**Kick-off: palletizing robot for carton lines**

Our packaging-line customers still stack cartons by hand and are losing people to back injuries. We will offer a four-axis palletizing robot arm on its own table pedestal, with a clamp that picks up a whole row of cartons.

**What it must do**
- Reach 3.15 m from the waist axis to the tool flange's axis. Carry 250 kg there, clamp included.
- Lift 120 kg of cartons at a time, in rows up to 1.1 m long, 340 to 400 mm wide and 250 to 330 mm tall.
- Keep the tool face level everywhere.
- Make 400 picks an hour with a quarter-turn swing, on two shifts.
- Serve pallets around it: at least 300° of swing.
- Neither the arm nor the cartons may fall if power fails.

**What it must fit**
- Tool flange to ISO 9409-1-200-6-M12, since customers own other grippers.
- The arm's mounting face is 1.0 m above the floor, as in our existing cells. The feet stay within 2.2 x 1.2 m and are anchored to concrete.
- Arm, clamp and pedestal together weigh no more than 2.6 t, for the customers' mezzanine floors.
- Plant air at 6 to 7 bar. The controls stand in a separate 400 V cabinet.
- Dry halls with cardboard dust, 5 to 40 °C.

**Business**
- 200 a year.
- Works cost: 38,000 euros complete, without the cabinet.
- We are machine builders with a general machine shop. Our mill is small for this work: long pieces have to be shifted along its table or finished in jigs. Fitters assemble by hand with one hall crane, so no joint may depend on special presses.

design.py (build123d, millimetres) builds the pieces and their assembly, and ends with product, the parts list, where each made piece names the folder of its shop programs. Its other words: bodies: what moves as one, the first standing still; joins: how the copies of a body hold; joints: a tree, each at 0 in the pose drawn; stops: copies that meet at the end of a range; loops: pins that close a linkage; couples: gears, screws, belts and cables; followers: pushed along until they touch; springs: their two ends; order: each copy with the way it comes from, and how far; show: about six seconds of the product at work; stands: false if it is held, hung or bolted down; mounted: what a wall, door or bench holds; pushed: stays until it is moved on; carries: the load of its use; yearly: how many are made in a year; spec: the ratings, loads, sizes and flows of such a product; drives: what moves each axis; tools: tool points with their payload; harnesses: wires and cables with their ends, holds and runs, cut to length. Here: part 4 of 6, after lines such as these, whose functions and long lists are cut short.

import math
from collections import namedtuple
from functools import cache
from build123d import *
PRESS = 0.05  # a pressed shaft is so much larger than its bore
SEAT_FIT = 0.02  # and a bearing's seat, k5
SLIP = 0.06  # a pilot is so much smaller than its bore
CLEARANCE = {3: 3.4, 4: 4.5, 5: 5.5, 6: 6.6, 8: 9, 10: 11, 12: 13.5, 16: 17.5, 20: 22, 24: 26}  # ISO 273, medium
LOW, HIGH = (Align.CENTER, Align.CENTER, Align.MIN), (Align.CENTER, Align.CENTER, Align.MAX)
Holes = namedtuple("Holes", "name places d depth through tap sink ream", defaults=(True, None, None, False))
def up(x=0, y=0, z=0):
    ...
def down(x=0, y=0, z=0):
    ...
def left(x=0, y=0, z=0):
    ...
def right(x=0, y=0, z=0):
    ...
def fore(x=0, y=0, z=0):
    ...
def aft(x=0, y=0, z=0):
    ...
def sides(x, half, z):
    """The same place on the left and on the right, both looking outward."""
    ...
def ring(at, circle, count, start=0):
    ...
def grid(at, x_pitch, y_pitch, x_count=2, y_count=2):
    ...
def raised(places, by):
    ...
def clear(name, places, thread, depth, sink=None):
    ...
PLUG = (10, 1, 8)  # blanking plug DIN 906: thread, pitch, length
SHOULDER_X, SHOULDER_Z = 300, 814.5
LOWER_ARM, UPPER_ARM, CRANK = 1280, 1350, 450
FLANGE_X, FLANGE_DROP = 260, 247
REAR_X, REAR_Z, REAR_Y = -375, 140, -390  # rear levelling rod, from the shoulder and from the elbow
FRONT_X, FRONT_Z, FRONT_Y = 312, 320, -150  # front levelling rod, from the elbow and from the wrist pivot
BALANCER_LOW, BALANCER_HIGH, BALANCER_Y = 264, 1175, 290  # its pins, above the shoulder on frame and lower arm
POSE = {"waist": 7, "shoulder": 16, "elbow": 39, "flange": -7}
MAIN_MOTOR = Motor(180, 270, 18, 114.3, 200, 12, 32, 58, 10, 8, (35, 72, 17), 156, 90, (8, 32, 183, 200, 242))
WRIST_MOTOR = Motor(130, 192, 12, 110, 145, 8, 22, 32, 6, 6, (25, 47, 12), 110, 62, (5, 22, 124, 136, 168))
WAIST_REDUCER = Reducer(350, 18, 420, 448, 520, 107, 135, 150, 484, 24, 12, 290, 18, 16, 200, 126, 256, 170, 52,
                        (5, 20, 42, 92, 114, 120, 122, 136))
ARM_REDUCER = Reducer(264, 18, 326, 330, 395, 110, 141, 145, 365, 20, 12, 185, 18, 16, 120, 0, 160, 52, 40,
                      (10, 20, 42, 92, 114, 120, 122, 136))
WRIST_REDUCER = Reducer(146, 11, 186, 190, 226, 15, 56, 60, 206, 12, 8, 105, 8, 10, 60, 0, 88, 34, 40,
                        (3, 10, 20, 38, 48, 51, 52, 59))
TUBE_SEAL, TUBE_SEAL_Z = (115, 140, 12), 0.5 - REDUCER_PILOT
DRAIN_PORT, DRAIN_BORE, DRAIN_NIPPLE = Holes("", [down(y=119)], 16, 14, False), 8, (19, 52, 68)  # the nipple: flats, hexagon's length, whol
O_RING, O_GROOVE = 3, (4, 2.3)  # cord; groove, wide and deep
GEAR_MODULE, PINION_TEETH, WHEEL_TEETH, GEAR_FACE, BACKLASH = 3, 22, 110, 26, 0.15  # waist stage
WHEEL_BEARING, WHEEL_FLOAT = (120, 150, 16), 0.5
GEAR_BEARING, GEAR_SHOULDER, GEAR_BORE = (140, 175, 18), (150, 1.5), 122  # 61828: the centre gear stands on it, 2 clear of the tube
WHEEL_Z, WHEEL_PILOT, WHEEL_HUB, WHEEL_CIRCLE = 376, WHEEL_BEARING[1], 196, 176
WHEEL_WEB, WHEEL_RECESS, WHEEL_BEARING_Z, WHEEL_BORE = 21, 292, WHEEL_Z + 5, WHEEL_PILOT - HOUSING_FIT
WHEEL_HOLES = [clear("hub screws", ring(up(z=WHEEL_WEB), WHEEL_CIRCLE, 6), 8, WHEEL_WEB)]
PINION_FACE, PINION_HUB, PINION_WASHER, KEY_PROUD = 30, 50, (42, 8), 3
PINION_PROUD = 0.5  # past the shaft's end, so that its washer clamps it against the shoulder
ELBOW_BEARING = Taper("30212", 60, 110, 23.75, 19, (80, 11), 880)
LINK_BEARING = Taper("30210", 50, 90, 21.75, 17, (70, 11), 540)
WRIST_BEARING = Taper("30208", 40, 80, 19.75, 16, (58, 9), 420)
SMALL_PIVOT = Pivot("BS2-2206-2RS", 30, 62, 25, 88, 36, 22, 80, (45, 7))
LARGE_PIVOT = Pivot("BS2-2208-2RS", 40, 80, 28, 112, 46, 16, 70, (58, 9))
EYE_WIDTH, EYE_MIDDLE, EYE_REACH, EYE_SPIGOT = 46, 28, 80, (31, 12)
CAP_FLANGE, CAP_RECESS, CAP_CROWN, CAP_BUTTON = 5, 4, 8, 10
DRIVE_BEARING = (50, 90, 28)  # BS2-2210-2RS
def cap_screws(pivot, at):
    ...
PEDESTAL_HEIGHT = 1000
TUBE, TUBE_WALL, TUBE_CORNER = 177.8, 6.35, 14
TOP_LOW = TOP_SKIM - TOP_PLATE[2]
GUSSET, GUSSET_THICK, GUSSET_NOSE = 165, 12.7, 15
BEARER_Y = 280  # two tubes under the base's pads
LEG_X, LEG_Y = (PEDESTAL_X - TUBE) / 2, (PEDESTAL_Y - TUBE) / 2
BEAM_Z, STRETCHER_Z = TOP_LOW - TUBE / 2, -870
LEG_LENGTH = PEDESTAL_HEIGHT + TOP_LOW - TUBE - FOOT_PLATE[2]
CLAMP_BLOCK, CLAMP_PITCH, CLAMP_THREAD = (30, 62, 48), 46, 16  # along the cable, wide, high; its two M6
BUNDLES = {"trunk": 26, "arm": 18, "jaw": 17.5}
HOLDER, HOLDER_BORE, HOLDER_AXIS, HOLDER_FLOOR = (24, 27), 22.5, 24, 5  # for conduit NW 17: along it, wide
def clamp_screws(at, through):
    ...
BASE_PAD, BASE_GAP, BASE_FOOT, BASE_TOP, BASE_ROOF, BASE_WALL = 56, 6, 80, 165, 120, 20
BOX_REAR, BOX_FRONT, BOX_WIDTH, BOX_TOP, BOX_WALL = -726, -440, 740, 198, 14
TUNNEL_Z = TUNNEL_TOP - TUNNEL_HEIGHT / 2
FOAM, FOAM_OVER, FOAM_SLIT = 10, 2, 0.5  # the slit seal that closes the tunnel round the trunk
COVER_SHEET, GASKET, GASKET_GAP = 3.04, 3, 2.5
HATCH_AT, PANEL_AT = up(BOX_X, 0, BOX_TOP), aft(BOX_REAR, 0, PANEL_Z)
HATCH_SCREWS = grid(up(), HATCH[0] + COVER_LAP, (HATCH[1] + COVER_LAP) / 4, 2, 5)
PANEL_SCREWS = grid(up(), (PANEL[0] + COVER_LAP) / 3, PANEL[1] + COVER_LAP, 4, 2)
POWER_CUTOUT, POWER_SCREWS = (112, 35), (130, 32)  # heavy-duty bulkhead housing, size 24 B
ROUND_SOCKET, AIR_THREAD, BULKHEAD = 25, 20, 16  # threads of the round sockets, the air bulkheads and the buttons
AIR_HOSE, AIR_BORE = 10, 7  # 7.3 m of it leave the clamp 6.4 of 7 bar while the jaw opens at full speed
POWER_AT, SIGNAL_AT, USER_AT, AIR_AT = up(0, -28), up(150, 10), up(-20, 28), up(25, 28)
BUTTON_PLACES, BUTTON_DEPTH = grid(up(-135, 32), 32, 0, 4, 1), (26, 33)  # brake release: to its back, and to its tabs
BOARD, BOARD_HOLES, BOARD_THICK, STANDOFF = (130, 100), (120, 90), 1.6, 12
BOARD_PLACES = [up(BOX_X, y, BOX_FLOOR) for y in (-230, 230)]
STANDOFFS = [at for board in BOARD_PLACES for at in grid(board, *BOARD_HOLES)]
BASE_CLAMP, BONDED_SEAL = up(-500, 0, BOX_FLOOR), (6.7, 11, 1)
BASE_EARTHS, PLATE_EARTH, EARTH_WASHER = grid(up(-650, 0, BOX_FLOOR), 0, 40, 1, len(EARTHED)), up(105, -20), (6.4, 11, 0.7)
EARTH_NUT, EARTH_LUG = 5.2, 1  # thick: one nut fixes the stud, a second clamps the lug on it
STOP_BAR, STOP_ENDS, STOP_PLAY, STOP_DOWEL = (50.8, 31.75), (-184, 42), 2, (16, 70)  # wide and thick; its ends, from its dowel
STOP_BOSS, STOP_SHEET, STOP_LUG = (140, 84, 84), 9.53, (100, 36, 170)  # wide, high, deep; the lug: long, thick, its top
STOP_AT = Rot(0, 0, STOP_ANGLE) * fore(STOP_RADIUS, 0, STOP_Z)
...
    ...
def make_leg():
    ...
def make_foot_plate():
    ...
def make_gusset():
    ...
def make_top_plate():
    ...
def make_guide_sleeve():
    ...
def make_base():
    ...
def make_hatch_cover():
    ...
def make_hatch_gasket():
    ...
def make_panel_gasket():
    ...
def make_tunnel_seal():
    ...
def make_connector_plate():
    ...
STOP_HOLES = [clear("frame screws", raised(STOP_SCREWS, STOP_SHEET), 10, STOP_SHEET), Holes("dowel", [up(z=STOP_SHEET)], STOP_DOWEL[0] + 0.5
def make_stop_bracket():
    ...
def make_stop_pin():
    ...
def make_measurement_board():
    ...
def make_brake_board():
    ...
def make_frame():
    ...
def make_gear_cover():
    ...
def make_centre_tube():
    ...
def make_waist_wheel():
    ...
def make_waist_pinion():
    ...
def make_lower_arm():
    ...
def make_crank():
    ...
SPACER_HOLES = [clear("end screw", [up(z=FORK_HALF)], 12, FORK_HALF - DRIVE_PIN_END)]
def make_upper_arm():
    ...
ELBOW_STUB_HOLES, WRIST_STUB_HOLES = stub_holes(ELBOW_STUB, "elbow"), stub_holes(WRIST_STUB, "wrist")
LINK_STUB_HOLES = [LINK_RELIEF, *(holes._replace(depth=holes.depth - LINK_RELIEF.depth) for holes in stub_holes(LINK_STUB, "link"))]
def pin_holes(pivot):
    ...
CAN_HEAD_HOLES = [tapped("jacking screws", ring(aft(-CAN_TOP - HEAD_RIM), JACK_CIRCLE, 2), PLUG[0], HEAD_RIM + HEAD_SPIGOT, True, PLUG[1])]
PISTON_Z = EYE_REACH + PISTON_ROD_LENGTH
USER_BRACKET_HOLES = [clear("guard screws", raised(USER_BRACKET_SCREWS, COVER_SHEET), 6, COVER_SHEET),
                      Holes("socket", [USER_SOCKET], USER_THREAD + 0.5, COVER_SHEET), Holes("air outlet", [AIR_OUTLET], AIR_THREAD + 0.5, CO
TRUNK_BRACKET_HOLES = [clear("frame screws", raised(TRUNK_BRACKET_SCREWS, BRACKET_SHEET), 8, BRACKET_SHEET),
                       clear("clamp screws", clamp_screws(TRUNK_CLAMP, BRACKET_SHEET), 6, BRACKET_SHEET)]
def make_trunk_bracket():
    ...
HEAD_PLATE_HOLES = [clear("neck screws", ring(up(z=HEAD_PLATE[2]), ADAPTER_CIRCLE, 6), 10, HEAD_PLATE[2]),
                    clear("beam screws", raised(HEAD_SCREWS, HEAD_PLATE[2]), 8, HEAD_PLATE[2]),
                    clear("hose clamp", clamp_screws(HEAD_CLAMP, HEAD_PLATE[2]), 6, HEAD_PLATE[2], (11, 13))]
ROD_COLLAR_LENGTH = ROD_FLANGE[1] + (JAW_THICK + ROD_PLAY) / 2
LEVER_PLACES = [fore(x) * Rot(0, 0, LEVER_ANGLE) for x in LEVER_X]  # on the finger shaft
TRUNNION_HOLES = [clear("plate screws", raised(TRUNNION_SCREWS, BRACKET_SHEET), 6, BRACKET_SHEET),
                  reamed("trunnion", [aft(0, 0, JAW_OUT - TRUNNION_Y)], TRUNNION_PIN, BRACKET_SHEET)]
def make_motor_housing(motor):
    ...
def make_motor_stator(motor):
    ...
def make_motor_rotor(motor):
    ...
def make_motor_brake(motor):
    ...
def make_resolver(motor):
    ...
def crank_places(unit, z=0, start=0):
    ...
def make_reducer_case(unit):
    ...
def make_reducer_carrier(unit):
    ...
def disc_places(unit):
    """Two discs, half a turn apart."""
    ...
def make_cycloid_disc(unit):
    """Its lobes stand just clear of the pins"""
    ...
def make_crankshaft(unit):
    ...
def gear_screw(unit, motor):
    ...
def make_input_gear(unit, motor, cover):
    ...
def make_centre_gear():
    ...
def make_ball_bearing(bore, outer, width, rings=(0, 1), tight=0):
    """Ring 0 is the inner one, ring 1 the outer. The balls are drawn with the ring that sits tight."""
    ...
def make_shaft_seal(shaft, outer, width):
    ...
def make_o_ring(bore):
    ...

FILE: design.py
CAP_HEADS = {3: (5.5, 2.5), 4: (7, 3), 5: (8.5, 4), 6: (10, 5), 8: (13, 6), 10: (16, 8), 12: (18, 10), 16: (24, 14), 20: (30, 17), 24: (36, 19)}
BUTTON_HEADS = {5: (9.5, 2.75, 3), 6: (10.5, 3.3, 4), 8: (14, 4.4, 5)}


def socket_screw(d, length, head, key):
    with BuildPart() as screw:
        add(turned([(d - 1.2, -length), (d, 0.6 - length), (d, 0), *head]))
        with BuildSketch(Plane.XY.offset(head[-1][1])):
            RegularPolygon(key / 2, 6, major_radius=False)
        extrude(amount=-0.55 * head[-1][1], mode=Mode.SUBTRACT)
    return screw.part


@cache
def make_cap_screw(d, length):
    across, key = CAP_HEADS[d]
    return socket_screw(d, length, [(across, 0), (across, 0.9 * d), (across - 0.18 * d, d)], key)


@cache
def make_button_screw(d, length):
    across, high, key = BUTTON_HEADS[d]
    return socket_screw(d, length, [(across, 0), (across, 0.15 * high), (0.9 * across, 0.4 * high), (0.45 * across, high)], key)


@cache
def make_dowel(d, length):
    return turned(eased(d + SEAT_FIT / 2, 0, length, d / 10))  # m6


@cache
def make_ring(bore, d, length):
    return sleeve(bore, d, 0, length)


COLLAR = (40, 16)
COLLAR_HOLE = Holes("", [left(0, COLLAR[0] / 2, COLLAR[1] / 2)], 6, (COLLAR[0] - SHAFT) / 2)


@cache
def make_shaft_collar():
    with BuildPart() as collar:
        add(sleeve(SHAFT, COLLAR[0], 0, COLLAR[1]))
        machine([COLLAR_HOLE])
    return collar.part


@cache
def make_hexagon(flats, height, bore, depth, stud=0):
    """A nut, or with a stud a standoff."""
    with BuildPart() as part:
        with BuildSketch():
            RegularPolygon(flats / 2, 6, major_radius=False)
        extrude(amount=height)
        with Locations(up(z=height)):
            Cylinder(bore / 2, depth, align=HIGH, mode=Mode.SUBTRACT)
        if stud:
            Cylinder(bore / 2, stud, align=HIGH)
    return part.part


@cache
def make_oil_plug():
    return socket_screw(16, 12, [(21, 0), (21, 3), (20, 4)], 8)


@cache
def make_wrist_plug():
    return socket_screw(10, 8, [(14, 0), (14, 2.5), (13, 3)], 5)


DRAIN_COUPLING, DRAIN_TAIL = [(16, -12), (16, 0), (26, 0), (26, 8), (20, 8), (20, 22), (36, 24), (36, 40), (30, 43)], (14, 34)


@cache
def make_drain_coupling():
    return turned(DRAIN_COUPLING)


def make_drain_outlet():
    across, reach = DRAIN_TAIL
    return drilled(turned([(across, -reach), (across, DRAIN_COUPLING[0][1]), *DRAIN_COUPLING]), [Holes("", [down(z=-reach)], DRAIN_BORE, reach + 24, False)])


def make_drain_nipple():
    flats, hexagon, length = DRAIN_NIPPLE
    with BuildPart() as nipple:
        with BuildSketch():
            RegularPolygon(flats / 2, 6, major_radius=False)
        extrude(amount=hexagon)
        add(turned([*DRAIN_COUPLING[:2], (DRAIN_TAIL[0], 0), (DRAIN_TAIL[0], length)]))
        Cylinder(DRAIN_BORE / 2, 2 * length, mode=Mode.SUBTRACT)
    return nipple.part


@cache
def make_blanking_plug():
    d, _, length = PLUG
    with BuildPart() as plug:
        add(turned(eased(d, -length, 0, 0.6)))
        with BuildSketch():
            RegularPolygon(d / 4, 6, major_radius=False)
        extrude(amount=-length / 2, mode=Mode.SUBTRACT)
    return plug.part


BUFFER_HOLES, FOLD_BUFFER_HOLES = (clear("", grid(up(z=thick), 0, pitch, 1, 2), 6, thick, (11, thick - BUFFER_BACK))
                                   for thick, pitch in ((BUFFER[2], BUFFER_PITCH), (FOLD_BUFFER[2], FOLD_BUFFER_PITCH)))


def make_buffer(size, holes):
    with BuildPart() as buffer:
        Box(*size, align=LOW)
        fillet(buffer.edges().group_by(Axis.Z)[-1], 2)
        machine([holes])
    return buffer.part


# ================================================================ bought: wiring parts

CLAMP_HOLES = Holes("", clamp_screws(up(), 0), 6, CLAMP_THREAD, False)


@cache
def make_cable_clamp(bundle):
    with BuildPart() as clamp:
        Box(*CLAMP_BLOCK, align=LOW)
        fillet(clamp.edges().filter_by(Axis.X).group_by(Axis.Z)[-1], 12)
        with Locations(fore(z=CLAMP_BLOCK[2] / 2)):
            add(turned(eased(BUNDLES[bundle], -CLAMP_BLOCK[0] / 2, CLAMP_BLOCK[0] / 2, -2)), mode=Mode.SUBTRACT)
        machine([CLAMP_HOLES])
    return clamp.part


def make_bush(bore, seat, length):
    return turned(eased(seat + PRESS, 0, length, 0.5), eased(bore, 0, length, -0.3))


def make_conduit_holder():
    length, width = HOLDER
    with BuildPart() as holder:
        with BuildSketch(Plane.YZ):
            Rectangle(width, HOLDER_AXIS, align=(Align.CENTER, Align.MIN))
            with Locations((0, HOLDER_AXIS)):
                Circle(width / 2)
                Circle(HOLDER_BORE / 2, mode=Mode.SUBTRACT)
        extrude(amount=length / 2, both=True)
        machine([clear("", [up(z=HOLDER_AXIS + width / 2)], 6, HOLDER_AXIS + width / 2, (11, HOLDER_AXIS + width / 2 - HOLDER_FLOOR))])
    return holder.part


def make_grommet(sizes):
    bore, hole, flange = (d / 2 for d in sizes)
    return spun([(bore, -TIP_WALL, 3), (hole + 0.3, -TIP_WALL, 1), (hole + 0.3, 0, 0), (flange, 0, 0), (flange, 14, 3), (bore, 14, 7)])


SOCKET_DEPTH = 22  # behind the connector plate's face


def make_power_socket():
    with BuildPart() as socket:
        add(block(up(z=2), POWER_SCREWS[0] + 12, POWER_SCREWS[1] + 12, 4))
        add(block(up(z=16), POWER_CUTOUT[0] + 8, POWER_CUTOUT[1] + 8, 26, 2))
        add(block(up(z=24), *POWER_CUTOUT, 20), mode=Mode.SUBTRACT)
        Box(POWER_CUTOUT[0] - 4, POWER_CUTOUT[1] - 2, SOCKET_DEPTH, align=HIGH)
        machine([clear("", grid(up(z=4), *POWER_SCREWS), 4, 4), Holes("", grid(up(z=14), 8, 14, 12, 2), 3, 10, False)])
    return socket.part


def bulkhead(thread):
    return [(thread, -SOCKET_DEPTH), (thread, 0), (thread + 7, 0), (thread + 7, 4), (thread - 2, 4), (thread - 2, 22)]


@cache
def make_round_socket():
    return turned([*bulkhead(ROUND_SOCKET), (ROUND_SOCKET - 7, 22), (ROUND_SOCKET - 7, 8)])


USER_MOUTH, TOOL_PLUG = 13, (15, 40, 8)  # M12 to IEC 61076-2-101: the plug's diameter, its length outside, and its thread in the socket


def make_user_socket():
    return turned([(USER_THREAD, -USER_DEPTH), (USER_THREAD, 0), (USER_THREAD + 4, 0), (USER_THREAD + 4, 4), (14, 4), (14, USER_MOUTH)],
                  [(0, -USER_DEPTH), (0, 3), (12, 3), (12, USER_MOUTH)])


def make_tool_plug():
    d, length, thread = TOOL_PLUG
    return turned([(11, -thread), (12, 0.5 - thread), (12, 0), (d, 0), (d, 12), (d - 2, 12), (d - 2, length - 10), (d - 5, length)])


@cache
def make_air_bulkhead():
    return turned(bulkhead(AIR_THREAD), [(AIR_BORE + 1, z) for z in (-SOCKET_DEPTH, SOCKET_DEPTH)])


@cache
def make_release_button():
    back, tabs = BUTTON_DEPTH
    with BuildPart() as button:
        add(turned([(14, -back), (14, -15), (BULKHEAD, -15), (BULKHEAD, 0), (18, 0), (18, 1), (16, 2), (12, 2), (12, 2.3)]))
        with Locations(*grid(up(z=-back), 8, 0, 2, 1)):
            Box(0.5, 2.8, tabs - back, align=HIGH)
    return button.part


# ================================================================ bought: the clamp's guides and pneumatics

@cache
def make_slot_nut(thread):
    with BuildPart() as nut:
        with BuildSketch(Plane.YZ):
            Polygon((-7, -SLOT_LIP), (-7, -8), (-5, 1 - SLOT_DEPTH), (5, 1 - SLOT_DEPTH), (7, -8), (7, -SLOT_LIP), align=None)
        extrude(amount=11, both=True)
        Cylinder(thread / 2, 2 * SLOT_DEPTH, mode=Mode.SUBTRACT)
    return nut.part


@cache
def make_corner_bracket():
    leg, wall = CORNER_BRACKET
    with BuildPart() as bracket:
        add(slab([(0, 0, 0), (0, -leg, 0), (wall, -leg, 0), (leg, -wall, 0), (leg, 0, 0)], -leg / 2, leg / 2))
        add(block(up(wall + leg / 2, 0, -wall - leg / 2), leg, leg - 2 * wall, leg, 2), mode=Mode.SUBTRACT)
        machine([clear("", raised(CORNER_SCREWS, wall), 8, wall)])
    return bracket.part


TIE_POST_HOLES = Holes("", [down(), up(z=TIE_POST[1])], 6, 14, False)


@cache
def make_tie_post():
    with BuildPart() as post:
        with BuildSketch():
            RegularPolygon(TIE_POST[0] / 2, 6, major_radius=False)
        extrude(amount=TIE_POST[1])
        machine([TIE_POST_HOLES])
    return post.part


@cache
def make_end_cap():
    with BuildPart() as cap:
        with BuildSketch():
            RectangleRounded(*PROFILE, 4)
        extrude(amount=END_CAP)
        with GridLocations(SLOT_PITCH, 0, 2, 1):
            Cylinder(PROFILE_PORT / 2 + PRESS, 10, align=HIGH)
    return cap.part


def rail_bar(length, play):
    half, waist, high = RAIL[1] / 2 + play, 7.3 + play, RAIL[2]
    side = [(half, -play), (half, 8), (waist, 10), (waist, 12), (half, 14), (half, high + play)]
    with BuildPart() as bar:
        with BuildSketch(Plane.YZ):
            Polygon(*side, *[(-y, z) for y, z in side[::-1]], align=None)
        extrude(amount=length / 2, both=True)
    return bar.part


RAIL_SCREWS = grid(up(), RAIL_PITCH, 0, 6, 1)
CARRIAGE_HOLES = Holes("", grid(up(z=CARRIAGE[2]), *CARRIAGE_SCREWS), 5, 6, False)


@cache
def make_rail():
    with BuildPart() as rail:
        add(rail_bar(RAIL[0], 0))
        machine([Holes("", raised(RAIL_SCREWS, RAIL[2]), 6, RAIL[2], sink=(9.5, RAIL_SINK))])
    return rail.part


@cache
def make_carriage():
    with BuildPart() as carriage:
        with Locations(up(z=4.6)):
            Box(50.5, CARRIAGE[1], CARRIAGE[2] - 4.6, align=LOW)
            Box(CARRIAGE[0], CARRIAGE[1] - 2, CARRIAGE[2] - 6, align=LOW)
        add(rail_bar(RAIL[0], 0.05), mode=Mode.SUBTRACT)
        machine([CARRIAGE_HOLES])
    return carriage.part


def throttles(ports):
    with Locations(*ports):
        add(turned([(FITTING[0], -3), (FITTING[0], FITTING[1] - 4), (FITTING[0] - 3, FITTING[1] - 4), (FITTING[0] - 3, FITTING[1])]))


SQUEEZE_HOLES = Holes("", grid(down(), SQUEEZE_SCREWS, SQUEEZE_SCREWS), 8, 16, False)


@cache
def make_squeeze_cylinder():
    with BuildPart() as body:
        with BuildSketch():
            RectangleRounded(SQUEEZE_SQUARE - 3, SQUEEZE_SQUARE - 3, 10)
            with PolarLocations(SQUEEZE_SLOT[0], 4), GridLocations(0, SQUEEZE_SLOT[1], 1, 2):
                Rectangle(SLOT_SWITCH[2], SLOT_SWITCH[0], align=(Align.MIN, Align.CENTER), mode=Mode.SUBTRACT)
        extrude(amount=SQUEEZE_BODY)
        for port in SQUEEZE_PORTS:
            add(block(up(z=port.position.Z), SQUEEZE_SQUARE, SQUEEZE_SQUARE, SQUEEZE_CAP, 2))
        Cylinder(20, SQUEEZE_BODY + 26, align=LOW)
        throttles(SQUEEZE_PORTS)
        add(turned([(SQUEEZE_BORE, SQUEEZE_CAP), (SQUEEZE_BORE, SQUEEZE_BODY - SQUEEZE_CAP), (SQUEEZE_ROD + 0.1, SQUEEZE_BODY - SQUEEZE_CAP),
                    (SQUEEZE_ROD + 0.1, 2 * SQUEEZE_BODY)]), mode=Mode.SUBTRACT)
        machine([SQUEEZE_HOLES])
    return body.part


SQUEEZE_SHOULDER = SQUEEZE_BODY + SQUEEZE_NOSE + SQUEEZE_STROKE


@cache
def make_squeeze_rod():
    low, high = SQUEEZE_CAP + SQUEEZE_STROKE, SQUEEZE_BODY - SQUEEZE_CAP
    return turned([(SQUEEZE_BORE - 0.1, low), (SQUEEZE_BORE - 0.1, high), (SQUEEZE_ROD, high), (SQUEEZE_ROD, SQUEEZE_SHOULDER),
                   (16, SQUEEZE_SHOULDER), (16, SQUEEZE_SHOULDER + ROD_THREAD - 1), (14, SQUEEZE_SHOULDER + ROD_THREAD)])


SWING_PORTS = [left(0, SWING_BARREL / 2 + 2, z) for z in (SWING_CAP - SWING_BODY, 0)]
SWING_WAY = Vector(0, SHAFT_Y - TRUNNION_Y, SHAFT_Z - TRUNNION_Z) + Vector(0, LEVER_REACH).rotate(Axis.X, LEVER_ANGLE)


@cache
def make_finger_cylinder():
    rear = SWING_CAP / 2 - SWING_BODY
    with BuildPart() as body:
        add(turned([(SWING_BARREL - 2, rear), (SWING_BARREL + 4, rear + 3), (SWING_BARREL + 4, rear + SWING_CAP), (SWING_BARREL, rear + SWING_CAP), (SWING_BARREL, 0)]))
        add(block(up(), TRUNNION_WIDTH, SWING_BARREL + 4, SWING_CAP, 3))
        with Locations(fore()):
            Cylinder((TRUNNION_PIN - SLIP) / 2, TRUNNION_WIDTH + 16)
        throttles(SWING_PORTS)
        add(turned([(SWING_BORE, SWING_PISTON - 10), (SWING_BORE, -60), (SWING_ROD + 0.1, -60), (SWING_ROD + 0.1, SWING_CAP)]), mode=Mode.SUBTRACT)
    return body.part


@cache
def make_finger_rod():
    pin = SWING_WAY.length
    with BuildPart() as rod:
        add(turned([(SWING_BORE - 0.1, SWING_PISTON - 10), (SWING_BORE - 0.1, SWING_PISTON + 10), (SWING_ROD, SWING_PISTON + 10), (SWING_ROD, pin - CLEVIS + 2)]))
        add(block(up(z=pin + 6 - CLEVIS / 2), 2 * LEVER_PIN, 2 * LEVER_PIN, CLEVIS + 12, 2))
        add(block(up(z=pin), LEVER_PIN, 3 * LEVER_PIN, 2 * CLEVIS - 36), mode=Mode.SUBTRACT)
        with Locations(fore(z=pin)):
            Cylinder((LEVER_PIN + SLIP) / 2, 3 * LEVER_PIN, mode=Mode.SUBTRACT)
    return rod.part


@cache
def make_slot_switch():
    with BuildPart() as switch:
        Box(SLOT_SWITCH[0] + PRESS, *SLOT_SWITCH[1:], align=LOW)
        fillet(switch.edges().filter_by(Axis.Y).group_by(Axis.Z)[-1], 1)
    return switch.part


@cache
def make_band_switch():
    with BuildPart() as switch:
        add(sleeve(SWING_BARREL - PRESS, SWING_BARREL + 2 * BAND[0], -BAND[1] / 2, BAND[1] / 2))
        add(block(up((SWING_BARREL + BAND_SWITCH[0]) / 2), *BAND_SWITCH, 1))
    return switch.part


def make_carton_sensor():
    return turned([(SENSOR[0], 0.5), (SENSOR[0], JAW_THICK), (SENSOR[0] + 7, JAW_THICK), (SENSOR[0] + 7, JAW_THICK + 4), (SENSOR[0], JAW_THICK + 4), SENSOR])


TERMINAL_HOLES = Holes("", [at * down() for at in TERMINAL_SCREWS] + raised(LID_SCREWS, TERMINAL[2]), 5, 12, False)
INLET_HOLE = Holes("", [INLET_AT * up(z=TERMINAL[2])], 25, 13, False)


def make_valve_terminal():
    with BuildPart() as terminal:
        add(block(up(TERMINAL_X, 0, TERMINAL[2] / 2), *TERMINAL, 3))
        throttles([*OUTLETS, *SWITCH_INPUTS.values()])
        machine([TERMINAL_HOLES, INLET_HOLE])
    return terminal.part


def make_conduit_coupling():
    across, high = INLET
    return turned([(INLET_HOLE.d, 2 - INLET_HOLE.depth), (INLET_HOLE.d, 0), (across, 0), (across, 10), (across - 4, 12), (across - 4, high - 2), (across - 7, high)])



def hinged(at, angle):
    return at * Rot(0, angle, 0)


ON_BASE = up(z=PEDESTAL_HEIGHT) * Rot(0, 0, -90)
ON_FRAME = ON_BASE * Rot(0, 0, POSE["waist"])
ON_LOWER = hinged(ON_FRAME * up(SHOULDER_X, 0, SHOULDER_Z), POSE["shoulder"])
ON_CRANK = hinged(ON_FRAME * up(SHOULDER_X, 0, SHOULDER_Z), POSE["elbow"])
ON_LINK = hinged(ON_LOWER * up(z=LOWER_ARM), -POSE["shoulder"])
ON_UPPER = hinged(ON_LINK, POSE["elbow"])
ON_WRIST = hinged(ON_UPPER * up(UPPER_ARM), -POSE["elbow"])
ON_CLAMP = ON_WRIST * up(FLANGE_X, 0, -FLANGE_DROP) * Rot(0, 0, POSE["flange"])
BALANCER_WAY = Vector(0, 0, BALANCER_HIGH).rotate(Axis.Y, POSE["shoulder"]) - Vector(0, 0, BALANCER_LOW)
ON_BALANCER = hinged(ON_FRAME * up(SHOULDER_X, BALANCER_Y, SHOULDER_Z + BALANCER_LOW), BALANCER_WAY.get_angle(Vector(0, 0, 1)))
SPRING_SEAT = CAN_BOTTOM + GLAND_DEPTH
SPRING_FITTED = round(PISTON_Z - BALANCER_WAY.length - SPRING_SEAT, 2)
ON_SWING = [ON_CLAMP * up(x, TRUNNION_Y, TRUNNION_Z) * Rot(math.degrees(math.atan2(-SWING_WAY.Y, SWING_WAY.Z)), 0, 0) for x in LEVER_X]

SIDE_DRIVES = [at * Rot(0, 0, turn) for at, turn in zip(REDUCER_PLACES, (90, -90))]  # terminal boxes and drains point down
SIDE_COVERS = raised(SIDE_DRIVES, ARM_REDUCER.top)
MAIN_MOTORS = [WAIST_MOTOR_AT, *raised(SIDE_COVERS, COVER_HEIGHT)]
WAIST_AT, WRIST_AT = up(z=BASE_TOP), up(FLANGE_X, 0, WRIST_OUTPUT_Z)
WRIST_MOTOR_AT = WRIST_AT * up(z=WRIST_REDUCER.top + WRIST_COVER_HEIGHT) * Rot(0, 0, 90)

BODIES = {"base": ON_BASE, "frame": ON_FRAME, "lower arm": ON_LOWER, "crank": ON_CRANK, "upper arm": ON_UPPER, "link": ON_LINK, "wrist": ON_WRIST,
          "drive rod": hinged(ON_CRANK * up(-CRANK), POSE["shoulder"] - POSE["elbow"]),
          "rear rod": hinged(ON_FRAME * up(SHOULDER_X + REAR_X, REAR_Y, SHOULDER_Z + REAR_Z), POSE["shoulder"]),
          "front rod": hinged(ON_LINK * up(FRONT_X, FRONT_Y, FRONT_Z), 90 + POSE["elbow"]),
          "stop pin": ON_FRAME * STOP_AT, "piston": ON_BALANCER, "can": ON_BALANCER * up(z=BALANCER_WAY.length),
          "waist wheel": ON_FRAME * Rot(0, 0, WAIST_MOTOR_ANGLE + 180 / WHEEL_TEETH),
          "waist rotor": ON_FRAME * WAIST_MOTOR_AT * Rot(0, 0, WAIST_MOTOR_ANGLE),
          "shoulder rotor": ON_FRAME * MAIN_MOTORS[1], "elbow rotor": ON_FRAME * MAIN_MOTORS[2], "flange rotor": ON_WRIST * WRIST_MOTOR_AT,
          "clamp": ON_CLAMP, "jaw": ON_CLAMP, "comb": ON_CLAMP * up(0, SHAFT_Y, SHAFT_Z),
          "rear cylinder": ON_SWING[0], "front cylinder": ON_SWING[1], "rear clevis": ON_SWING[0], "front clevis": ON_SWING[1]}


def on(body, *places):
    """Copies on a body, as (body, place in the product)."""
    return [(body, BODIES[body] * at) for at in places or [up()]]


def within(copies, *places):
    """Further copies, placed from each of these."""
    return [(body, at * place) for body, at in copies for place in places]


def heads(holes):
    """Where the screws of these holes bear."""
    return raised(holes.places, -holes.sink[1] if holes.sink else 0)


def named(cuts, name):
    return [at for cut in cuts if cut.name == name for at in heads(cut)]


def motor_copies(name, motor, housings, rotors):
    return {f"{name} housing": housings, f"{name} stator": housings, f"{name} brake": housings, f"{name} resolver": housings, f"{name} rotor": rotors,
            f"{name} bearing": within(housings, up(z=motor.stack[0]), up(z=motor.stack[2])),
            f"{name} O-ring": within(housings, up(z=O_GROOVE[1] / 2)),
            f"{name} screw": within(housings, *ring(up(z=motor.flange), motor.circle, 4, 45))}


def reducer_copies(name, unit, cases, carriers):
    return {f"{name} case": cases, f"{name} carrier": carriers, f"{name} seal": within(cases, up(z=unit.stack[0] + 1)),
            f"{name} bearing": within(cases, up(z=unit.stack[1]), up(z=unit.stack[3])),
            f"{name} disc": within(carriers, *disc_places(unit)), f"{name} crankshaft": within(carriers, *crank_places(unit))}


def pivot_copies(name, pivot, pins, welded, cast=()):
    """welded: the eyes that are pieces of their own; cast: those that are part of another."""
    eyes = [*welded, *cast]
    caps = within(eyes, up(z=EYE_WIDTH / 2))
    return {f"{name} pin": pins, f"{name} pin screw": within(pins, *heads(pin_holes(pivot)[0])),
            f"{name} eye": welded, f"{name} cap": caps, f"{name} cap screw": within(caps, *cap_screws(pivot, up(z=CAP_FLANGE))),
            f"{name} bearing outer": within(eyes, up(z=-pivot.width / 2)), f"{name} bearing inner": within(pins, up(z=EYE_MIDDLE - pivot.width / 2)),
            f"{name} lock nut": within(pins, up(z=EYE_MIDDLE + pivot.width / 2))}


def taper_copies(name, bearing, housing, shaft, cups):
    """cups lie in the housing's body; cones stand at the same places on the shaft's."""
    cups = on(housing, *cups)
    return {f"{name} cup": cups, f"{name} cone": [(shaft, at) for _, at in cups]}


def eye_at(z, toward, side):
    """An eye at height z of a rod, its neck toward +z or -z, its cap to the left (1) or the right (-1)."""
    return Plane((0, 0, z), (0, 0, toward), (0, side, 0)).location


BOTH = (-1, 1)
CORNERS = [(x * LEG_X, y * LEG_Y) for x in BOTH for y in BOTH]
PANEL_FACE = PANEL_AT * up(z=GASKET_GAP + COVER_SHEET)
EARTHS, EARTH_STUD = on("base", *BASE_EARTHS) + on("frame", FRAME_EARTH), on("base", PANEL_FACE * PLATE_EARTH)
PINION = on("waist rotor", up(z=-MAIN_MOTOR.reach - PINION_PROUD))
ARM_INPUTS = within(on("shoulder rotor") + on("elbow rotor"), up(z=-ARM_REDUCER.top - COVER_HEIGHT))
WRIST_INPUT = on("flange rotor", up(z=-WRIST_REDUCER.top - WRIST_COVER_HEIGHT))
DRIVE_PINS = on("crank", right(-CRANK)) + on("upper arm", right(-CRANK))
DRIVE_EYES = on("drive rod", right(), right(z=LOWER_ARM))
STUBS = on("upper arm", left(), right())
BUFFERS = on("lower arm", *buffer_places("shoulder", 1)) + on("crank", *buffer_places("elbow", -1))
CAN_EYE = on("can", eye_at(0, -1, 1))
RAILS = on("clamp", *[down(side * RAIL_X, RAIL_Y, CROSS_LOW) * Rot(0, 0, 90) for side in BOTH])
SADDLES = on("jaw", *[up(side * RAIL_X, JAW_IN, SADDLE_TOP) for side in BOTH])
HANGERS = on("jaw", *[fore(x - HANGER_WIDTH / 2, SHAFT_Y, SHAFT_Z) for x in HANGER_X])
HEAD, JAW, VALVES = on("clamp", up(z=LONG_TOP)), on("jaw", up(y=JAW_IN)), on("clamp", VALVE_BOX_AT)
BEAM_WASHERS = on("clamp", *[up(x, side * LONG_Y, LONG_TOP) for x in BEAM_SCREW_X for side in BOTH])
BRACES = on("clamp", *[up(side * (CROSS_X + PROFILE[0] / 2), LONG_Y - SLOT_PITCH / 2, CROSS_TOP) * Rot(0, 0, 90 - 90 * side) for side in BOTH])
TIE_POSTS = on("jaw", *[up(x, JAW_OUT - RIB[0] / 2, RIB_Z + RIB[1] / 2) for x in TIE_POST_X])
SLOT_WASHERS, END_WASHERS = (on("clamp", *[left(x, FIXED_Y + FIXED_THICK, z) for x, z in screws]) for screws in (FIXED_SLOT_SCREWS, FIXED_END_SCREWS))
TRAY_WASHERS = within(VALVES, *raised(TRAY_SCREWS, TRAY[2]))
ROD_ENDS = on("jaw", *raised(SQUEEZE_PLACES, SQUEEZE_SHOULDER))
ACROSS = Rot(0, 0, 90)
CROSS_NUTS = (on("clamp", *[up(x, side * LONG_Y, CROSS_TOP) * ACROSS for x in BEAM_SCREW_X for side in BOTH], *[VALVE_BOX_AT * at * ACROSS for at in TRAY_SCREWS])
              + within(BRACES, CORNER_SCREWS[0]))
LONG_NUTS = on("clamp", *raised(HEAD_SCREWS, LONG_TOP), *[left(x, FIXED_Y, z) for x, z in FIXED_SLOT_SCREWS]) + within(BRACES, CORNER_SCREWS[1])
WRIST_STUBS = on("upper arm", left(UPPER_ARM), right(UPPER_ARM))

HOLDERS, USER = on("wrist", LOW_HOLDER, POST_AT * POST_TOP * Rot(0, 0, HOLDER_TURN)), on("wrist", USER_BRACKET_AT)
COLLARS = on("comb", aft(HANGER_X[0] - HANGER_WIDTH / 2 - 0.2), fore(HANGER_X[-1] + HANGER_WIDTH / 2 + 0.2))

COPIES = {
    # pedestal
    "Foot plate": on("base", *[up(x, y, -PEDESTAL_HEIGHT) for x, y in CORNERS]),
    "Leg": on("base", *[hinged(up(x, y, BEAM_Z - (TUBE + LEG_LENGTH) / 2), 90) for x, y in CORNERS]),
    "Front tube": on("base", *[up(side * LEG_X, 0, BEAM_Z) * Rot(0, 0, -90 * side) for side in BOTH]),
    "Side tube": on("base", *[up(0, side * LEG_Y, BEAM_Z) * Rot(0, 0, 90 - 90 * side) for side in BOTH]),
    "Cross tube": on("base", *[up(0, side * y, z) for y, z in ((LEG_Y, STRETCHER_Z), (BEARER_Y, BEAM_Z)) for side in BOTH]),
    "Gusset": on("base", *[Plane((x, y - math.copysign(TUBE / 2, y), BEAM_Z - TUBE / 2), (0, -y, 0), (y, 0, 0)).location * up(z=-GUSSET_THICK / 2) for x, y in CORNERS]),
    "Top plate": on("base", up(z=TOP_LOW)), "Guide sleeve": on("base", *GUIDES),
    # base
    "Base": on("base"),
    "Foundation bolt": on("base", *named(BASE_HOLES, "foundation bolts")),
    "Carrier bolt": on("base", *named(BASE_HOLES, "carrier bolts")),
    "Hatch gasket": on("base", HATCH_AT), "Hatch cover": on("base", HATCH_AT * up(z=GASKET_GAP)),
    "Panel gasket": on("base", PANEL_AT), "Connector plate": on("base", PANEL_AT * up(z=GASKET_GAP)),
    "Hatch screw": within(on("base", HATCH_AT * up(z=GASKET_GAP + COVER_SHEET)), *HATCH_SCREWS),
    "Panel screw": within(on("base", PANEL_FACE), *PANEL_SCREWS),
    "Power socket": on("base", PANEL_FACE * POWER_AT), "Socket screw": on("base", *grid(PANEL_FACE * POWER_AT * up(z=4), *POWER_SCREWS)),
    "Signal socket": on("base", PANEL_FACE * SIGNAL_AT, PANEL_FACE * USER_AT), "Air inlet": on("base", PANEL_FACE * AIR_AT),
    "Socket nut": on("base", *[PANEL_FACE * at * down(z=-COVER_SHEET) for at in (SIGNAL_AT, USER_AT)]),
    "Release button": within(on("base", PANEL_FACE), *BUTTON_PLACES),
    "Panel nut": on("base", *[PANEL_FACE * at * down(z=-COVER_SHEET) for at in BUTTON_PLACES]),
    "Housing nut": on("base", *grid(PANEL_FACE * POWER_AT * down(z=-COVER_SHEET), *POWER_SCREWS)),
    "Tunnel seal": on("base", fore(BOX_FRONT - FOAM, 0, TUNNEL_Z)),
    "Standoff": on("base", *STANDOFFS), "Board screw": on("base", *raised(STANDOFFS, STANDOFF + BOARD_THICK)),
    "Measurement board": on("base", BOARD_PLACES[0] * up(z=STANDOFF)), "Brake board": on("base", BOARD_PLACES[1] * up(z=STANDOFF)),
    "Earth lock washer": EARTHS + within(EARTH_STUD, down(z=-COVER_SHEET)), "Earth screw": within(EARTHS, up(z=EARTH_WASHER[2] + EARTH_LUG)),
    "Earth stud": EARTH_STUD, "Earth nut": within(EARTH_STUD, *[down(z=-COVER_SHEET - EARTH_WASHER[2] - z) for z in (0, EARTH_NUT + EARTH_LUG)]),
    # waist and frame
    **reducer_copies("Waist reducer", WAIST_REDUCER, on("frame", WAIST_AT), on("base", WAIST_AT)),
    "Waist reducer input": on("waist wheel", WAIST_AT), "Tube seal": on("base", WAIST_AT * up(z=TUBE_SEAL_Z)),
    "Drain nipple": within(on("base", WAIST_AT), *DRAIN_PORT.places), "Drain outlet": on("base", DRAIN_OUTLET),
    "Waist reducer gear bearing": on("base", WAIST_AT * up(z=WAIST_REDUCER.stack[5] - GEAR_BEARING[2])),
    "Waist O-ring": on("frame", up(z=RIM_SEAT - O_GROOVE[1] / 2)),
    "Waist wheel": on("waist wheel", up(z=WHEEL_Z)), "Wheel screw": within(on("waist wheel", up(z=WHEEL_Z)), *heads(WHEEL_HOLES[0])),
    "Wheel bearing outer": on("waist wheel", up(z=WHEEL_BEARING_Z)), "Wheel bearing inner": on("frame", up(z=WHEEL_BEARING_Z)),
    "Waist pinion": PINION, "Pinion washer": within(PINION, down()),
    "Gear screw": within(PINION, down(z=-PINION_WASHER[1])) + within(ARM_INPUTS, *heads(gear_screw(ARM_REDUCER, MAIN_MOTOR))),
    "Frame": on("frame"), "Case screw": on("frame", *ring(down(z=RIM_LOW), WAIST_REDUCER.circle, WAIST_REDUCER.count)),
    "Stop dowel": on("frame", STOP_FACE * down(z=STOP_SHEET)), "Stop pin": on("stop pin"),
    "Stop shim": on("frame", STOP_FLOOR, STOP_FACE * down()),
    "Stop bracket": on("frame", STOP_FACE), "Stop screw": within(on("frame", STOP_FACE), *heads(STOP_HOLES[0])),
    "Centre tube": on("frame", CENTRE_AT), "Tube grommet": on("frame", CENTRE_AT * up(z=CENTRE_COLLAR[1]), down(z=CENTRE_LOW)),
    "Trunk bracket": on("frame", TRUNK_BRACKET_AT), "Bracket screw": within(on("frame", TRUNK_BRACKET_AT), *heads(TRUNK_BRACKET_HOLES[0])),
    "Trunk clamp": on("base", BASE_CLAMP) + on("frame", TRUNK_BRACKET_AT * TRUNK_CLAMP),
    "Bonded seal": on("base", *named(BASE_HOLES, "cable clamp")), "Base clamp screw": on("base", *raised(named(BASE_HOLES, "cable clamp"), BONDED_SEAL[2])),
    "Frame clamp screw": within(on("frame", TRUNK_BRACKET_AT), *heads(TRUNK_BRACKET_HOLES[1])),
    **motor_copies("Main motor", MAIN_MOTOR, on("frame", *MAIN_MOTORS), on("waist rotor") + on("shoulder rotor") + on("elbow rotor")),
    # shoulder
    **reducer_copies("Arm reducer", ARM_REDUCER, on("frame", *SIDE_DRIVES), on("lower arm", left(y=OUTPUT_Y)) + on("crank", right(y=-OUTPUT_Y))),
    "Arm reducer input": ARM_INPUTS,
    "Gear cover": on("frame", *SIDE_COVERS), "Cover O-ring": on("frame", *raised(SIDE_COVERS, -O_GROOVE[1] / 2)),
    "Cover screw": within(on("frame", *SIDE_COVERS), *COVER_SCREWS),
    "Oil plug": on("frame", *WAIST_PLUGS) + within(on("frame", *SIDE_COVERS), COVER_FILL), "Drain coupling": within(on("frame", *SIDE_COVERS), COVER_DRAIN),
    "Lower arm": on("lower arm"), "Crank": on("crank"),
    "Hub screw": on("lower arm", *named(LOWER_HOLES, "hub screws")) + on("crank", *named(CRANK_HOLES, "hub screws")),
    "Crank bearing outer": on("lower arm", left(y=CRANK_BEARING_Y)), "Crank bearing inner": on("crank", left(y=CRANK_BEARING_Y)),
    "Collar seal": on("lower arm", left(y=RING_Y[0])), "Spigot seal": on("lower arm", CRANK_SPIGOT_AT * down()),
    "Buffer": BUFFERS, "Fold buffer": on("lower arm", *FOLD_BUFFERS),
    "Buffer screw": within(BUFFERS, *heads(BUFFER_HOLES)) + within(on("lower arm", *FOLD_BUFFERS), *heads(FOLD_BUFFER_HOLES)),
    "Blanking plug": on("lower arm", RING_PLUG) + on("link", LINK_PLUG) + on("wrist", *EAR_PLUGS) + within(CAN_EYE, *CAN_HEAD_HOLES[0].places),
    "Arm clamp": on("lower arm", *LOWER_CLAMPS) + on("upper arm", *UPPER_CLAMPS),
    "Arm clamp screw": on("lower arm", *named(LOWER_HOLES, "cable clamp")) + on("upper arm", *named(UPPER_HOLES, "cable clamp")),
    # elbow
    "Upper arm": on("upper arm"), "Elbow stub": STUBS[:1], "Link stub": STUBS[1:],
    "Stub keeper": within(STUBS, down(z=LUG_IN)) + within(WRIST_STUBS, down(z=TIP_IN)),
    "Stub screw": within(STUBS[:1], *named(ELBOW_STUB_HOLES, "retaining screw")), "Link stub screw": within(STUBS[1:], *named(LINK_STUB_HOLES, "retaining screw")),
    "Wrist stub screw": within(WRIST_STUBS, *named(WRIST_STUB_HOLES, "retaining screw")),
    **taper_copies("Elbow", ELBOW_BEARING, "lower arm", "upper arm", sides(0, EAR_SHOULDER, LOWER_ARM)),
    "Elbow lock nut": within(STUBS, up(z=EAR_SHOULDER + ELBOW_BEARING.width)),
    "Elbow seal": on("lower arm", *sides(0, EAR_IN, LOWER_ARM)), "Elbow cover": on("lower arm", left(0, EAR_OUT, LOWER_ARM)),
    "Stub seal": on("lower arm", left(0, -EAR_OUT, LOWER_ARM)),
    "Link": on("link"), **taper_copies("Link", LINK_BEARING, "link", "upper arm", [left(y=-LINK_CUPS[0]), right(y=-LINK_CUPS[1])]),
    "Link lock nut": within(STUBS[1:], up(z=LINK_CUPS[1] + LINK_BEARING.width)), "Link cover": on("link", LINK_ENDS[1]),
    "Link seal": on("link", LINK_ENDS[0] * down()),
    # rods
    "Drive rod": on("drive rod"), "Drive pin": DRIVE_PINS,
    "Drive bearing outer": within(DRIVE_EYES, up(z=-DRIVE_BEARING[2] / 2)), "Drive bearing inner": within(DRIVE_PINS, up(z=-DRIVE_BEARING[2] / 2)),
    "Bearing spacer": DRIVE_PINS, "Drive pin screw": within(DRIVE_PINS, *heads(SPACER_HOLES[0])),
    "Bearing retainer": within(DRIVE_EYES, up(z=DRIVE_BEARING[2] / 2), down(z=-DRIVE_BEARING[2] / 2)),
    "Rear rod": on("rear rod"), "Front rod": on("front rod"),
    **pivot_copies("Small", SMALL_PIVOT, on("frame", REAR_PIN_LOW) + on("link", REAR_PIN_HIGH) + on("frame", BALANCER_PIN_LOW) + on("lower arm", BALANCER_PIN_HIGH),
                   on("rear rod", eye_at(0, 1, -1), eye_at(LOWER_ARM, -1, -1)) + on("piston", eye_at(0, 1, 1)), CAN_EYE),
    **pivot_copies("Large", LARGE_PIVOT, on("link", FRONT_PIN_HIGH) + on("wrist", FRONT_PIN_LOW), on("front rod", eye_at(0, 1, 1), eye_at(UPPER_ARM, -1, -1))),
    # balancer
    "Balancer can": on("can"), "Can head": CAN_EYE, "Can gland": on("can", up(z=CAN_BOTTOM)), "Rod bush": on("can", up(z=SPRING_SEAT - ROD_BUSH[2])),
    **{name: on("can", up(z=SPRING_SEAT + spring.step)) for name, spring in SPRINGS.items()},
    "Piston rod": on("piston"), "Piston": on("piston", up(z=PISTON_Z)), "Piston screw": on("piston", up(z=PISTON_Z + PISTON)),
    # wrist
    "Wrist housing": on("wrist"), "Wrist stub": WRIST_STUBS, "Grommet": on("upper arm", TIP_MOUTH),
    **taper_copies("Wrist", WRIST_BEARING, "wrist", "upper arm", sides(0, WRIST_SHOULDER, 0)),
    "Wrist lock nut": on("upper arm", *sides(UPPER_ARM, WRIST_SHOULDER + WRIST_BEARING.width, 0)),
    "Wrist seal": on("wrist", *sides(0, WRIST_EAR_Y[0], 0)), "Pivot cover": on("wrist", *sides(0, WRIST_EAR_Y[1], 0)),
    **reducer_copies("Wrist reducer", WRIST_REDUCER, on("wrist", WRIST_AT), on("clamp", up(z=DISC_THICK))),
    "Wrist reducer input": WRIST_INPUT, "Wrist gear screw": within(WRIST_INPUT, *heads(gear_screw(WRIST_REDUCER, WRIST_MOTOR))),
    "Wrist plug": within(on("wrist", WRIST_AT * up(z=WRIST_REDUCER.top)), *WRIST_PLUGS),
    "Wrist cover": on("wrist", WRIST_AT * up(z=WRIST_REDUCER.top)), "Wrist O-ring": on("wrist", WRIST_AT * up(z=WRIST_REDUCER.length - O_GROOVE[1] / 2)),
    "Reducer screw": on("wrist", *ring(WRIST_AT * down(z=WRIST_REDUCER.seat), WRIST_REDUCER.circle, WRIST_REDUCER.count)),
    **motor_copies("Wrist motor", WRIST_MOTOR, on("wrist", WRIST_MOTOR_AT), on("flange rotor")),
    "Turning disc": on("clamp"), "Disc screw": on("clamp", *heads(DISC_HOLES[0])), "Tool dowel": on("clamp", DOWEL_AT * down(z=14)),
    "Conduit post": on("wrist", POST_AT), "Conduit holder": HOLDERS, "Holder screw": within(HOLDERS, up(z=HOLDER_FLOOR)),
    "Wrist clamp": on("wrist", WRIST_CLAMP), "Cable guard": on("wrist", GUARD_AT), "Guard screw": on("wrist", *raised(GUARD_SCREWS, COVER_SHEET)),
    "User bracket": USER, "Guard nut": within(USER, *heads(USER_BRACKET_HOLES[0])), "User socket": within(USER, USER_SOCKET), "Air outlet": within(USER, AIR_OUTLET),
    "User nut": within(USER, USER_SOCKET * down(z=-COVER_SHEET)), "Tool plug": within(USER, USER_SOCKET * up(z=USER_MOUTH)),
    "Air nut": within(on("base", PANEL_FACE * AIR_AT) + within(USER, AIR_OUTLET), down(z=-COVER_SHEET)),
    # the clamp's frame
    "Flange adapter": on("clamp"), "Tool screw": on("clamp", *TOOL_SCREWS),
    "Head plate": HEAD, "Neck screw": on("clamp", *ring(down(z=LONG_TOP), ADAPTER_CIRCLE, 6)),
    "Head screw": on("clamp", *raised(HEAD_SCREWS, -ADAPTER_HEIGHT)),
    "Long beam": on("clamp", *[up(0, side * LONG_Y, LONG_TOP - PROFILE[1] / 2) for side in BOTH]),
    "Cross beam": on("clamp", *[up(side * CROSS_X, CROSS_END + CROSS_BEAM / 2, CROSS_TOP - PROFILE[1] / 2) * ACROSS for side in BOTH]),
    "Beam washer": BEAM_WASHERS, "Beam screw": within(BEAM_WASHERS, up(z=BEAM_WASHER[2])),
    "Slot nut": CROSS_NUTS + LONG_NUTS, "Corner bracket": BRACES, "Corner screw": within(BRACES, *raised(CORNER_SCREWS, CORNER_BRACKET[1])),
    "End cap": on("clamp", *[end(way * LONG_BEAM / 2, side * LONG_Y, LONG_TOP - PROFILE[1] / 2) for side in BOTH for end, way in ((fore, 1), (aft, -1))],
                  *[right(side * CROSS_X, CROSS_END, CROSS_TOP - PROFILE[1] / 2) for side in BOTH]),
    "Fixed plate": on("clamp", up(y=FIXED_Y)), "Fixed pad": on("clamp", up(y=FIXED_Y)),
    "Washer": SLOT_WASHERS + END_WASHERS + TRAY_WASHERS,
    "Slot screw": within(SLOT_WASHERS, up(z=WASHER[2])), "Plate screw": within(END_WASHERS, up(z=WASHER[2])),
    "Squeeze cylinder": on("clamp", *SQUEEZE_PLACES), "Squeeze rod": on("jaw", *SQUEEZE_PLACES),
    "Slot switch": within(on("clamp", SQUEEZE_PLACES[1]), *SLOT_SWITCHES),
    "Cylinder screw": within(on("clamp", *SQUEEZE_PLACES), *raised(SQUEEZE_HOLES.places, FIXED_THICK)),
    "Rod collar": ROD_ENDS + within(ROD_ENDS, down(z=2 * ROD_COLLAR_LENGTH)), "Rod nut": within(ROD_ENDS, up(z=2 * ROD_COLLAR_LENGTH)),
    "Rail": RAILS, "Rail nut": within(RAILS, *RAIL_SCREWS), "Rail screw": within(RAILS, *raised(RAIL_SCREWS, RAIL[2] - RAIL_SINK)),
    "Valve tray": VALVES, "Valve hood": VALVES, "Valve terminal": within(VALVES, up(z=TRAY[2])), "Tray screw": within(TRAY_WASHERS, up(z=WASHER[2])),
    "Conduit coupling": within(VALVES, up(z=TRAY[2]) * INLET_HOLE.places[0]),
    "Terminal screw": within(VALVES, *[at * down() for at in TERMINAL_SCREWS]), "Hood screw": within(VALVES, *raised(LID_SCREWS, VALVE_BOX[2])),
    # the sliding jaw and its fingers
    "Carriage": on("jaw", *[down(side * RAIL_X, y, CROSS_LOW) * ACROSS for side in BOTH for y in CARRIAGE_Y]),
    "Saddle": SADDLES, "Carriage screw": within(SADDLES, *[at * down(z=-SADDLE_WALL) for at in SADDLE_HOLES[0].places]),
    "Saddle screw": within(SADDLES, *raised(SADDLE_HOLES[1].places, JAW_THICK)),
    "Jaw plate": JAW, "Jaw pad": JAW, "Jaw rib": on("jaw", up(0, JAW_OUT - RIB[0] / 2, RIB_Z)), "Tie bar": on("jaw", up(0, JAW_OUT - RIB[0] / 2, TIE_Z)),
    "Tie post": TIE_POSTS, "Post screw": within(TIE_POSTS, *raised(TIE_POST_HOLES.places, RIB[1])),
    "Rib screw": within(JAW, *named(JAW_HOLES, "rib screws")), "Hanger screw": within(JAW, *named(JAW_HOLES, "hanger screws")),
    "Hose clamp": within(HEAD, HEAD_CLAMP) + within(JAW, JAW_CLAMP),
    "Hose clamp screw": within(HEAD, *named(HEAD_PLATE_HOLES, "hose clamp")) + within(JAW, *named(JAW_HOLES, "hose clamp")),
    "Shaft hanger": HANGERS, "Hanger bush": HANGERS, "Carton sensor": within(JAW, right(SENSOR_AT[0], 0, SENSOR_AT[1])),
    "Trunnion bracket": on("jaw", *TRUNNION_PLACES), "Trunnion screw": within(on("jaw", *TRUNNION_PLACES), *heads(TRUNNION_HOLES[0])),
    "Finger cylinder": on("rear cylinder") + on("front cylinder"), "Finger rod": on("rear clevis") + on("front clevis"),
    "Band switch": on("rear cylinder", up(z=SWING_PISTON)) + on("front cylinder", up(z=SWING_PISTON + SWING_STROKE) * Rot(0, 0, 180)),
    "Finger shaft": on("comb"), "Finger": on("comb", *[up(x) for x in FINGER_X]), "Finger screw": on("comb", *[up(x, 0, FINGER / 2 + 8) for x in FINGER_X]),
    "Finger lever": on("comb", *LEVER_PLACES), "Lever pin": within(on("comb", *LEVER_PLACES), left(y=-LEVER_HUB / 2)),
    "Clevis pin": within(on("comb", *LEVER_PLACES), up(LEVER_REACH, 0, -LEVER_PIN)),
    "Shaft collar": COLLARS, "Collar screw": within(COLLARS, left(0, SHAFT / 2 + 8, COLLAR[1] / 2)),
}


def placed(name, piece):
    return [at * piece for _, at in COPIES[name]]


def main_bearing(unit):
    return make_ball_bearing(unit.carrier, unit.carrier + 2 * unit.race, unit.stack[2] - unit.stack[1])


def output_seal(unit):
    return make_shaft_seal(unit.carrier + unit.race / 2, unit.carrier + 2 * unit.race, unit.stack[1] - unit.stack[0] - 2)


if __name__ == "__main__":
    assembly = Compound(children=[
        *placed("Foot plate", make_foot_plate()),  # Foot plate
        *placed("Leg", make_leg()),  # Leg
        *placed("Front tube", make_front_tube()),  # Front tube
        *placed("Side tube", make_side_tube()),  # Side tube
        *placed("Cross tube", make_cross_tube()),  # Cross tube
        *placed("Gusset", make_gusset()),  # Gusset
        *placed("Top plate", make_top_plate()),  # Top plate
        *placed("Guide sleeve", make_guide_sleeve()),  # Guide sleeve
        *placed("Base", make_base()),  # Base
        *placed("Foundation bolt", make_cap_screw(24, 110)),  # Foundation bolt
        *placed("Carrier bolt", make_cap_screw(16, 65)),  # Carrier bolt
        *placed("Hatch gasket", make_hatch_gasket()),  # Hatch gasket
        *placed("Hatch cover", make_hatch_cover()),  # Hatch cover

        *placed("Panel gasket", make_panel_gasket()),  # Panel gasket
        *placed("Connector plate", make_connector_plate()),  # Connector plate
        *placed("Hatch screw", make_button_screw(6, 12)),  # Hatch screw
        *placed("Panel screw", make_button_screw(6, 12)),  # Panel screw
        *placed("Power socket", make_power_socket()),  # Power socket
        *placed("Socket screw", make_cap_screw(4, 14)),  # Socket screw
        *placed("Signal socket", make_round_socket()),  # Signal socket
        *placed("Air inlet", make_air_bulkhead()),  # Air inlet
        *placed("Air nut", make_hexagon(24, 4, AIR_THREAD, 4)),  # Air nut
        *placed("Socket nut", make_hexagon(30, 4, ROUND_SOCKET, 4)),  # Socket nut
        *placed("Release button", make_release_button()),  # Release button
        *placed("Panel nut", make_hexagon(19, 2.5, BULKHEAD, 2.5)),  # Panel nut
        *placed("Housing nut", make_hexagon(7, 3.2, 4, 3.2)),  # Housing nut
        *placed("Tunnel seal", make_tunnel_seal()),  # Tunnel seal
        *placed("Standoff", make_hexagon(5.5, STANDOFF, 3, 8, 6)),  # Standoff
        *placed("Board screw", make_cap_screw(3, 8)),  # Board screw
        *placed("Measurement board", make_measurement_board()),  # Measurement board
        *placed("Brake board", make_brake_board()),  # Brake board
        *placed("Earth lock washer", make_ring(*EARTH_WASHER)),  # Earth lock washer
        *placed("Earth screw", make_cap_screw(6, 8)),  # Earth screw
        *placed("Earth stud", make_button_screw(6, 20)),  # Earth stud
        *placed("Earth nut", make_hexagon(10, EARTH_NUT, 6, EARTH_NUT)),  # Earth nut
        *placed("Stop dowel", make_dowel(*STOP_DOWEL)),  # Stop dowel
        *placed("Stop shim", make_ring(*STOP_SHIM)),  # Stop shim
        *placed("Stop pin", make_stop_pin()),  # Stop pin
        *placed("Stop bracket", make_stop_bracket()),  # Stop bracket
        *placed("Stop screw", make_cap_screw(10, 25)),  # Stop screw
        *placed("Waist reducer case", make_reducer_case(WAIST_REDUCER)),  # Waist reducer case
        *placed("Waist reducer carrier", make_reducer_carrier(WAIST_REDUCER)),  # Waist reducer carrier
        *placed("Waist reducer seal", output_seal(WAIST_REDUCER)),  # Waist reducer seal
        *placed("Waist reducer bearing", main_bearing(WAIST_REDUCER)),  # Waist reducer bearing
        *placed("Waist reducer disc", make_cycloid_disc(WAIST_REDUCER)),  # Waist reducer disc
        *placed("Waist reducer crankshaft", make_crankshaft(WAIST_REDUCER)),  # Waist reducer crankshaft
        *placed("Waist reducer input", make_centre_gear()),  # Waist reducer input
        *placed("Waist reducer gear bearing", make_ball_bearing(*GEAR_BEARING)),  # Waist reducer gear bearing
        *placed("Tube seal", make_shaft_seal(*TUBE_SEAL)),  # Tube seal
        *placed("Drain nipple", make_drain_nipple()),  # Drain nipple
        *placed("Drain outlet", make_drain_outlet()),  # Drain outlet
        *placed("Waist O-ring", make_o_ring(WAIST_REDUCER.case + 2)),  # Waist O-ring
        *placed("Waist wheel", make_waist_wheel()),  # Waist wheel
        *placed("Wheel screw", make_cap_screw(8, 35)),  # Wheel screw
        *placed("Wheel bearing outer", make_ball_bearing(*WHEEL_BEARING, (1,), tight=1)),  # Wheel bearing outer
        *placed("Wheel bearing inner", make_ball_bearing(*WHEEL_BEARING, (0,), tight=1)),  # Wheel bearing inner
        *placed("Waist pinion", make_waist_pinion()),  # Waist pinion
        *placed("Pinion washer", make_ring(CLEARANCE[8], *PINION_WASHER)),  # Pinion washer
        *placed("Gear screw", make_cap_screw(8, 20)),  # Gear screw
        *placed("Frame", make_frame()),  # Frame
        *placed("Case screw", make_cap_screw(12, 50)),  # Case screw
        *placed("Centre tube", make_centre_tube()),  # Centre tube
        *placed("Tube grommet", make_grommet(TUBE_GROMMET)),  # Tube grommet
        *placed("Trunk bracket", make_trunk_bracket()),  # Trunk bracket
        *placed("Bracket screw", make_cap_screw(8, 16)),  # Bracket screw
        *placed("Trunk clamp", make_cable_clamp("trunk")),  # Trunk clamp
        *placed("Bonded seal", make_ring(*BONDED_SEAL)),  # Bonded seal
        *placed("Base clamp screw", make_cap_screw(6, 25)),  # Base clamp screw
        *placed("Frame clamp screw", make_cap_screw(6, 16)),  # Frame clamp screw
        *placed("Main motor housing", make_motor_housing(MAIN_MOTOR)),  # Main motor housing
        *placed("Main motor stator", make_motor_stator(MAIN_MOTOR)),  # Main motor stator
        *placed("Main motor brake", make_motor_brake(MAIN_MOTOR)),  # Main motor brake
        *placed("Main motor resolver", make_resolver(MAIN_MOTOR)),  # Main motor resolver
        *placed("Main motor rotor", make_motor_rotor(MAIN_MOTOR)),  # Main motor rotor
        *placed("Main motor bearing", make_ball_bearing(*MAIN_MOTOR.bearing)),  # Main motor bearing
        *placed("Main motor O-ring", make_o_ring(round(MAIN_MOTOR.pilot) + 6)),  # Main motor O-ring
        *placed("Main motor screw", make_cap_screw(12, 30)),  # Main motor screw
        *placed("Arm reducer case", make_reducer_case(ARM_REDUCER)),  # Arm reducer case
        *placed("Arm reducer carrier", make_reducer_carrier(ARM_REDUCER)),  # Arm reducer carrier
        *placed("Arm reducer seal", output_seal(ARM_REDUCER)),  # Arm reducer seal
        *placed("Arm reducer bearing", main_bearing(ARM_REDUCER)),  # Arm reducer bearing
        *placed("Arm reducer disc", make_cycloid_disc(ARM_REDUCER)),  # Arm reducer disc
        *placed("Arm reducer crankshaft", make_crankshaft(ARM_REDUCER)),  # Arm reducer crankshaft
        *placed("Arm reducer input", make_input_gear(ARM_REDUCER, MAIN_MOTOR, COVER_HEIGHT)),  # Arm reducer input
        *placed("Gear cover", make_gear_cover()),  # Gear cover
        *placed("Cover O-ring", make_o_ring(ARM_REDUCER.case + 2)),  # Cover O-ring
        *placed("Cover screw", make_cap_screw(12, 70)),  # Cover screw
        *placed("Oil plug", make_oil_plug()),  # Oil plug
        *placed("Drain coupling", make_drain_coupling()),  # Drain coupling
        *placed("Lower arm", make_lower_arm()),  # Lower arm
        *placed("Crank", make_crank()),  # Crank
        *placed("Hub screw", make_cap_screw(16, 60)),  # Hub screw
        *placed("Crank bearing outer", make_ball_bearing(*CRANK_BEARING, (1,))),  # Crank bearing outer
        *placed("Crank bearing inner", make_ball_bearing(*CRANK_BEARING, (0,))),  # Crank bearing inner
        *placed("Collar seal", make_shaft_seal(*COLLAR_SEAL)),  # Collar seal
        *placed("Spigot seal", make_shaft_seal(*SPIGOT_SEAL)),  # Spigot seal
        *placed("Blanking plug", make_blanking_plug()),  # Blanking plug
        *placed("Buffer", make_buffer(BUFFER, BUFFER_HOLES)),  # Buffer
        *placed("Fold buffer", make_buffer(FOLD_BUFFER, FOLD_BUFFER_HOLES)),  # Fold buffer
        *placed("Buffer screw", make_cap_screw(6, 16)),  # Buffer screw
        *placed("Arm clamp", make_cable_clamp("arm")),  # Arm clamp
        *placed("Arm clamp screw", make_cap_screw(6, 50)),  # Arm clamp screw
        *placed("Upper arm", make_upper_arm()),  # Upper arm
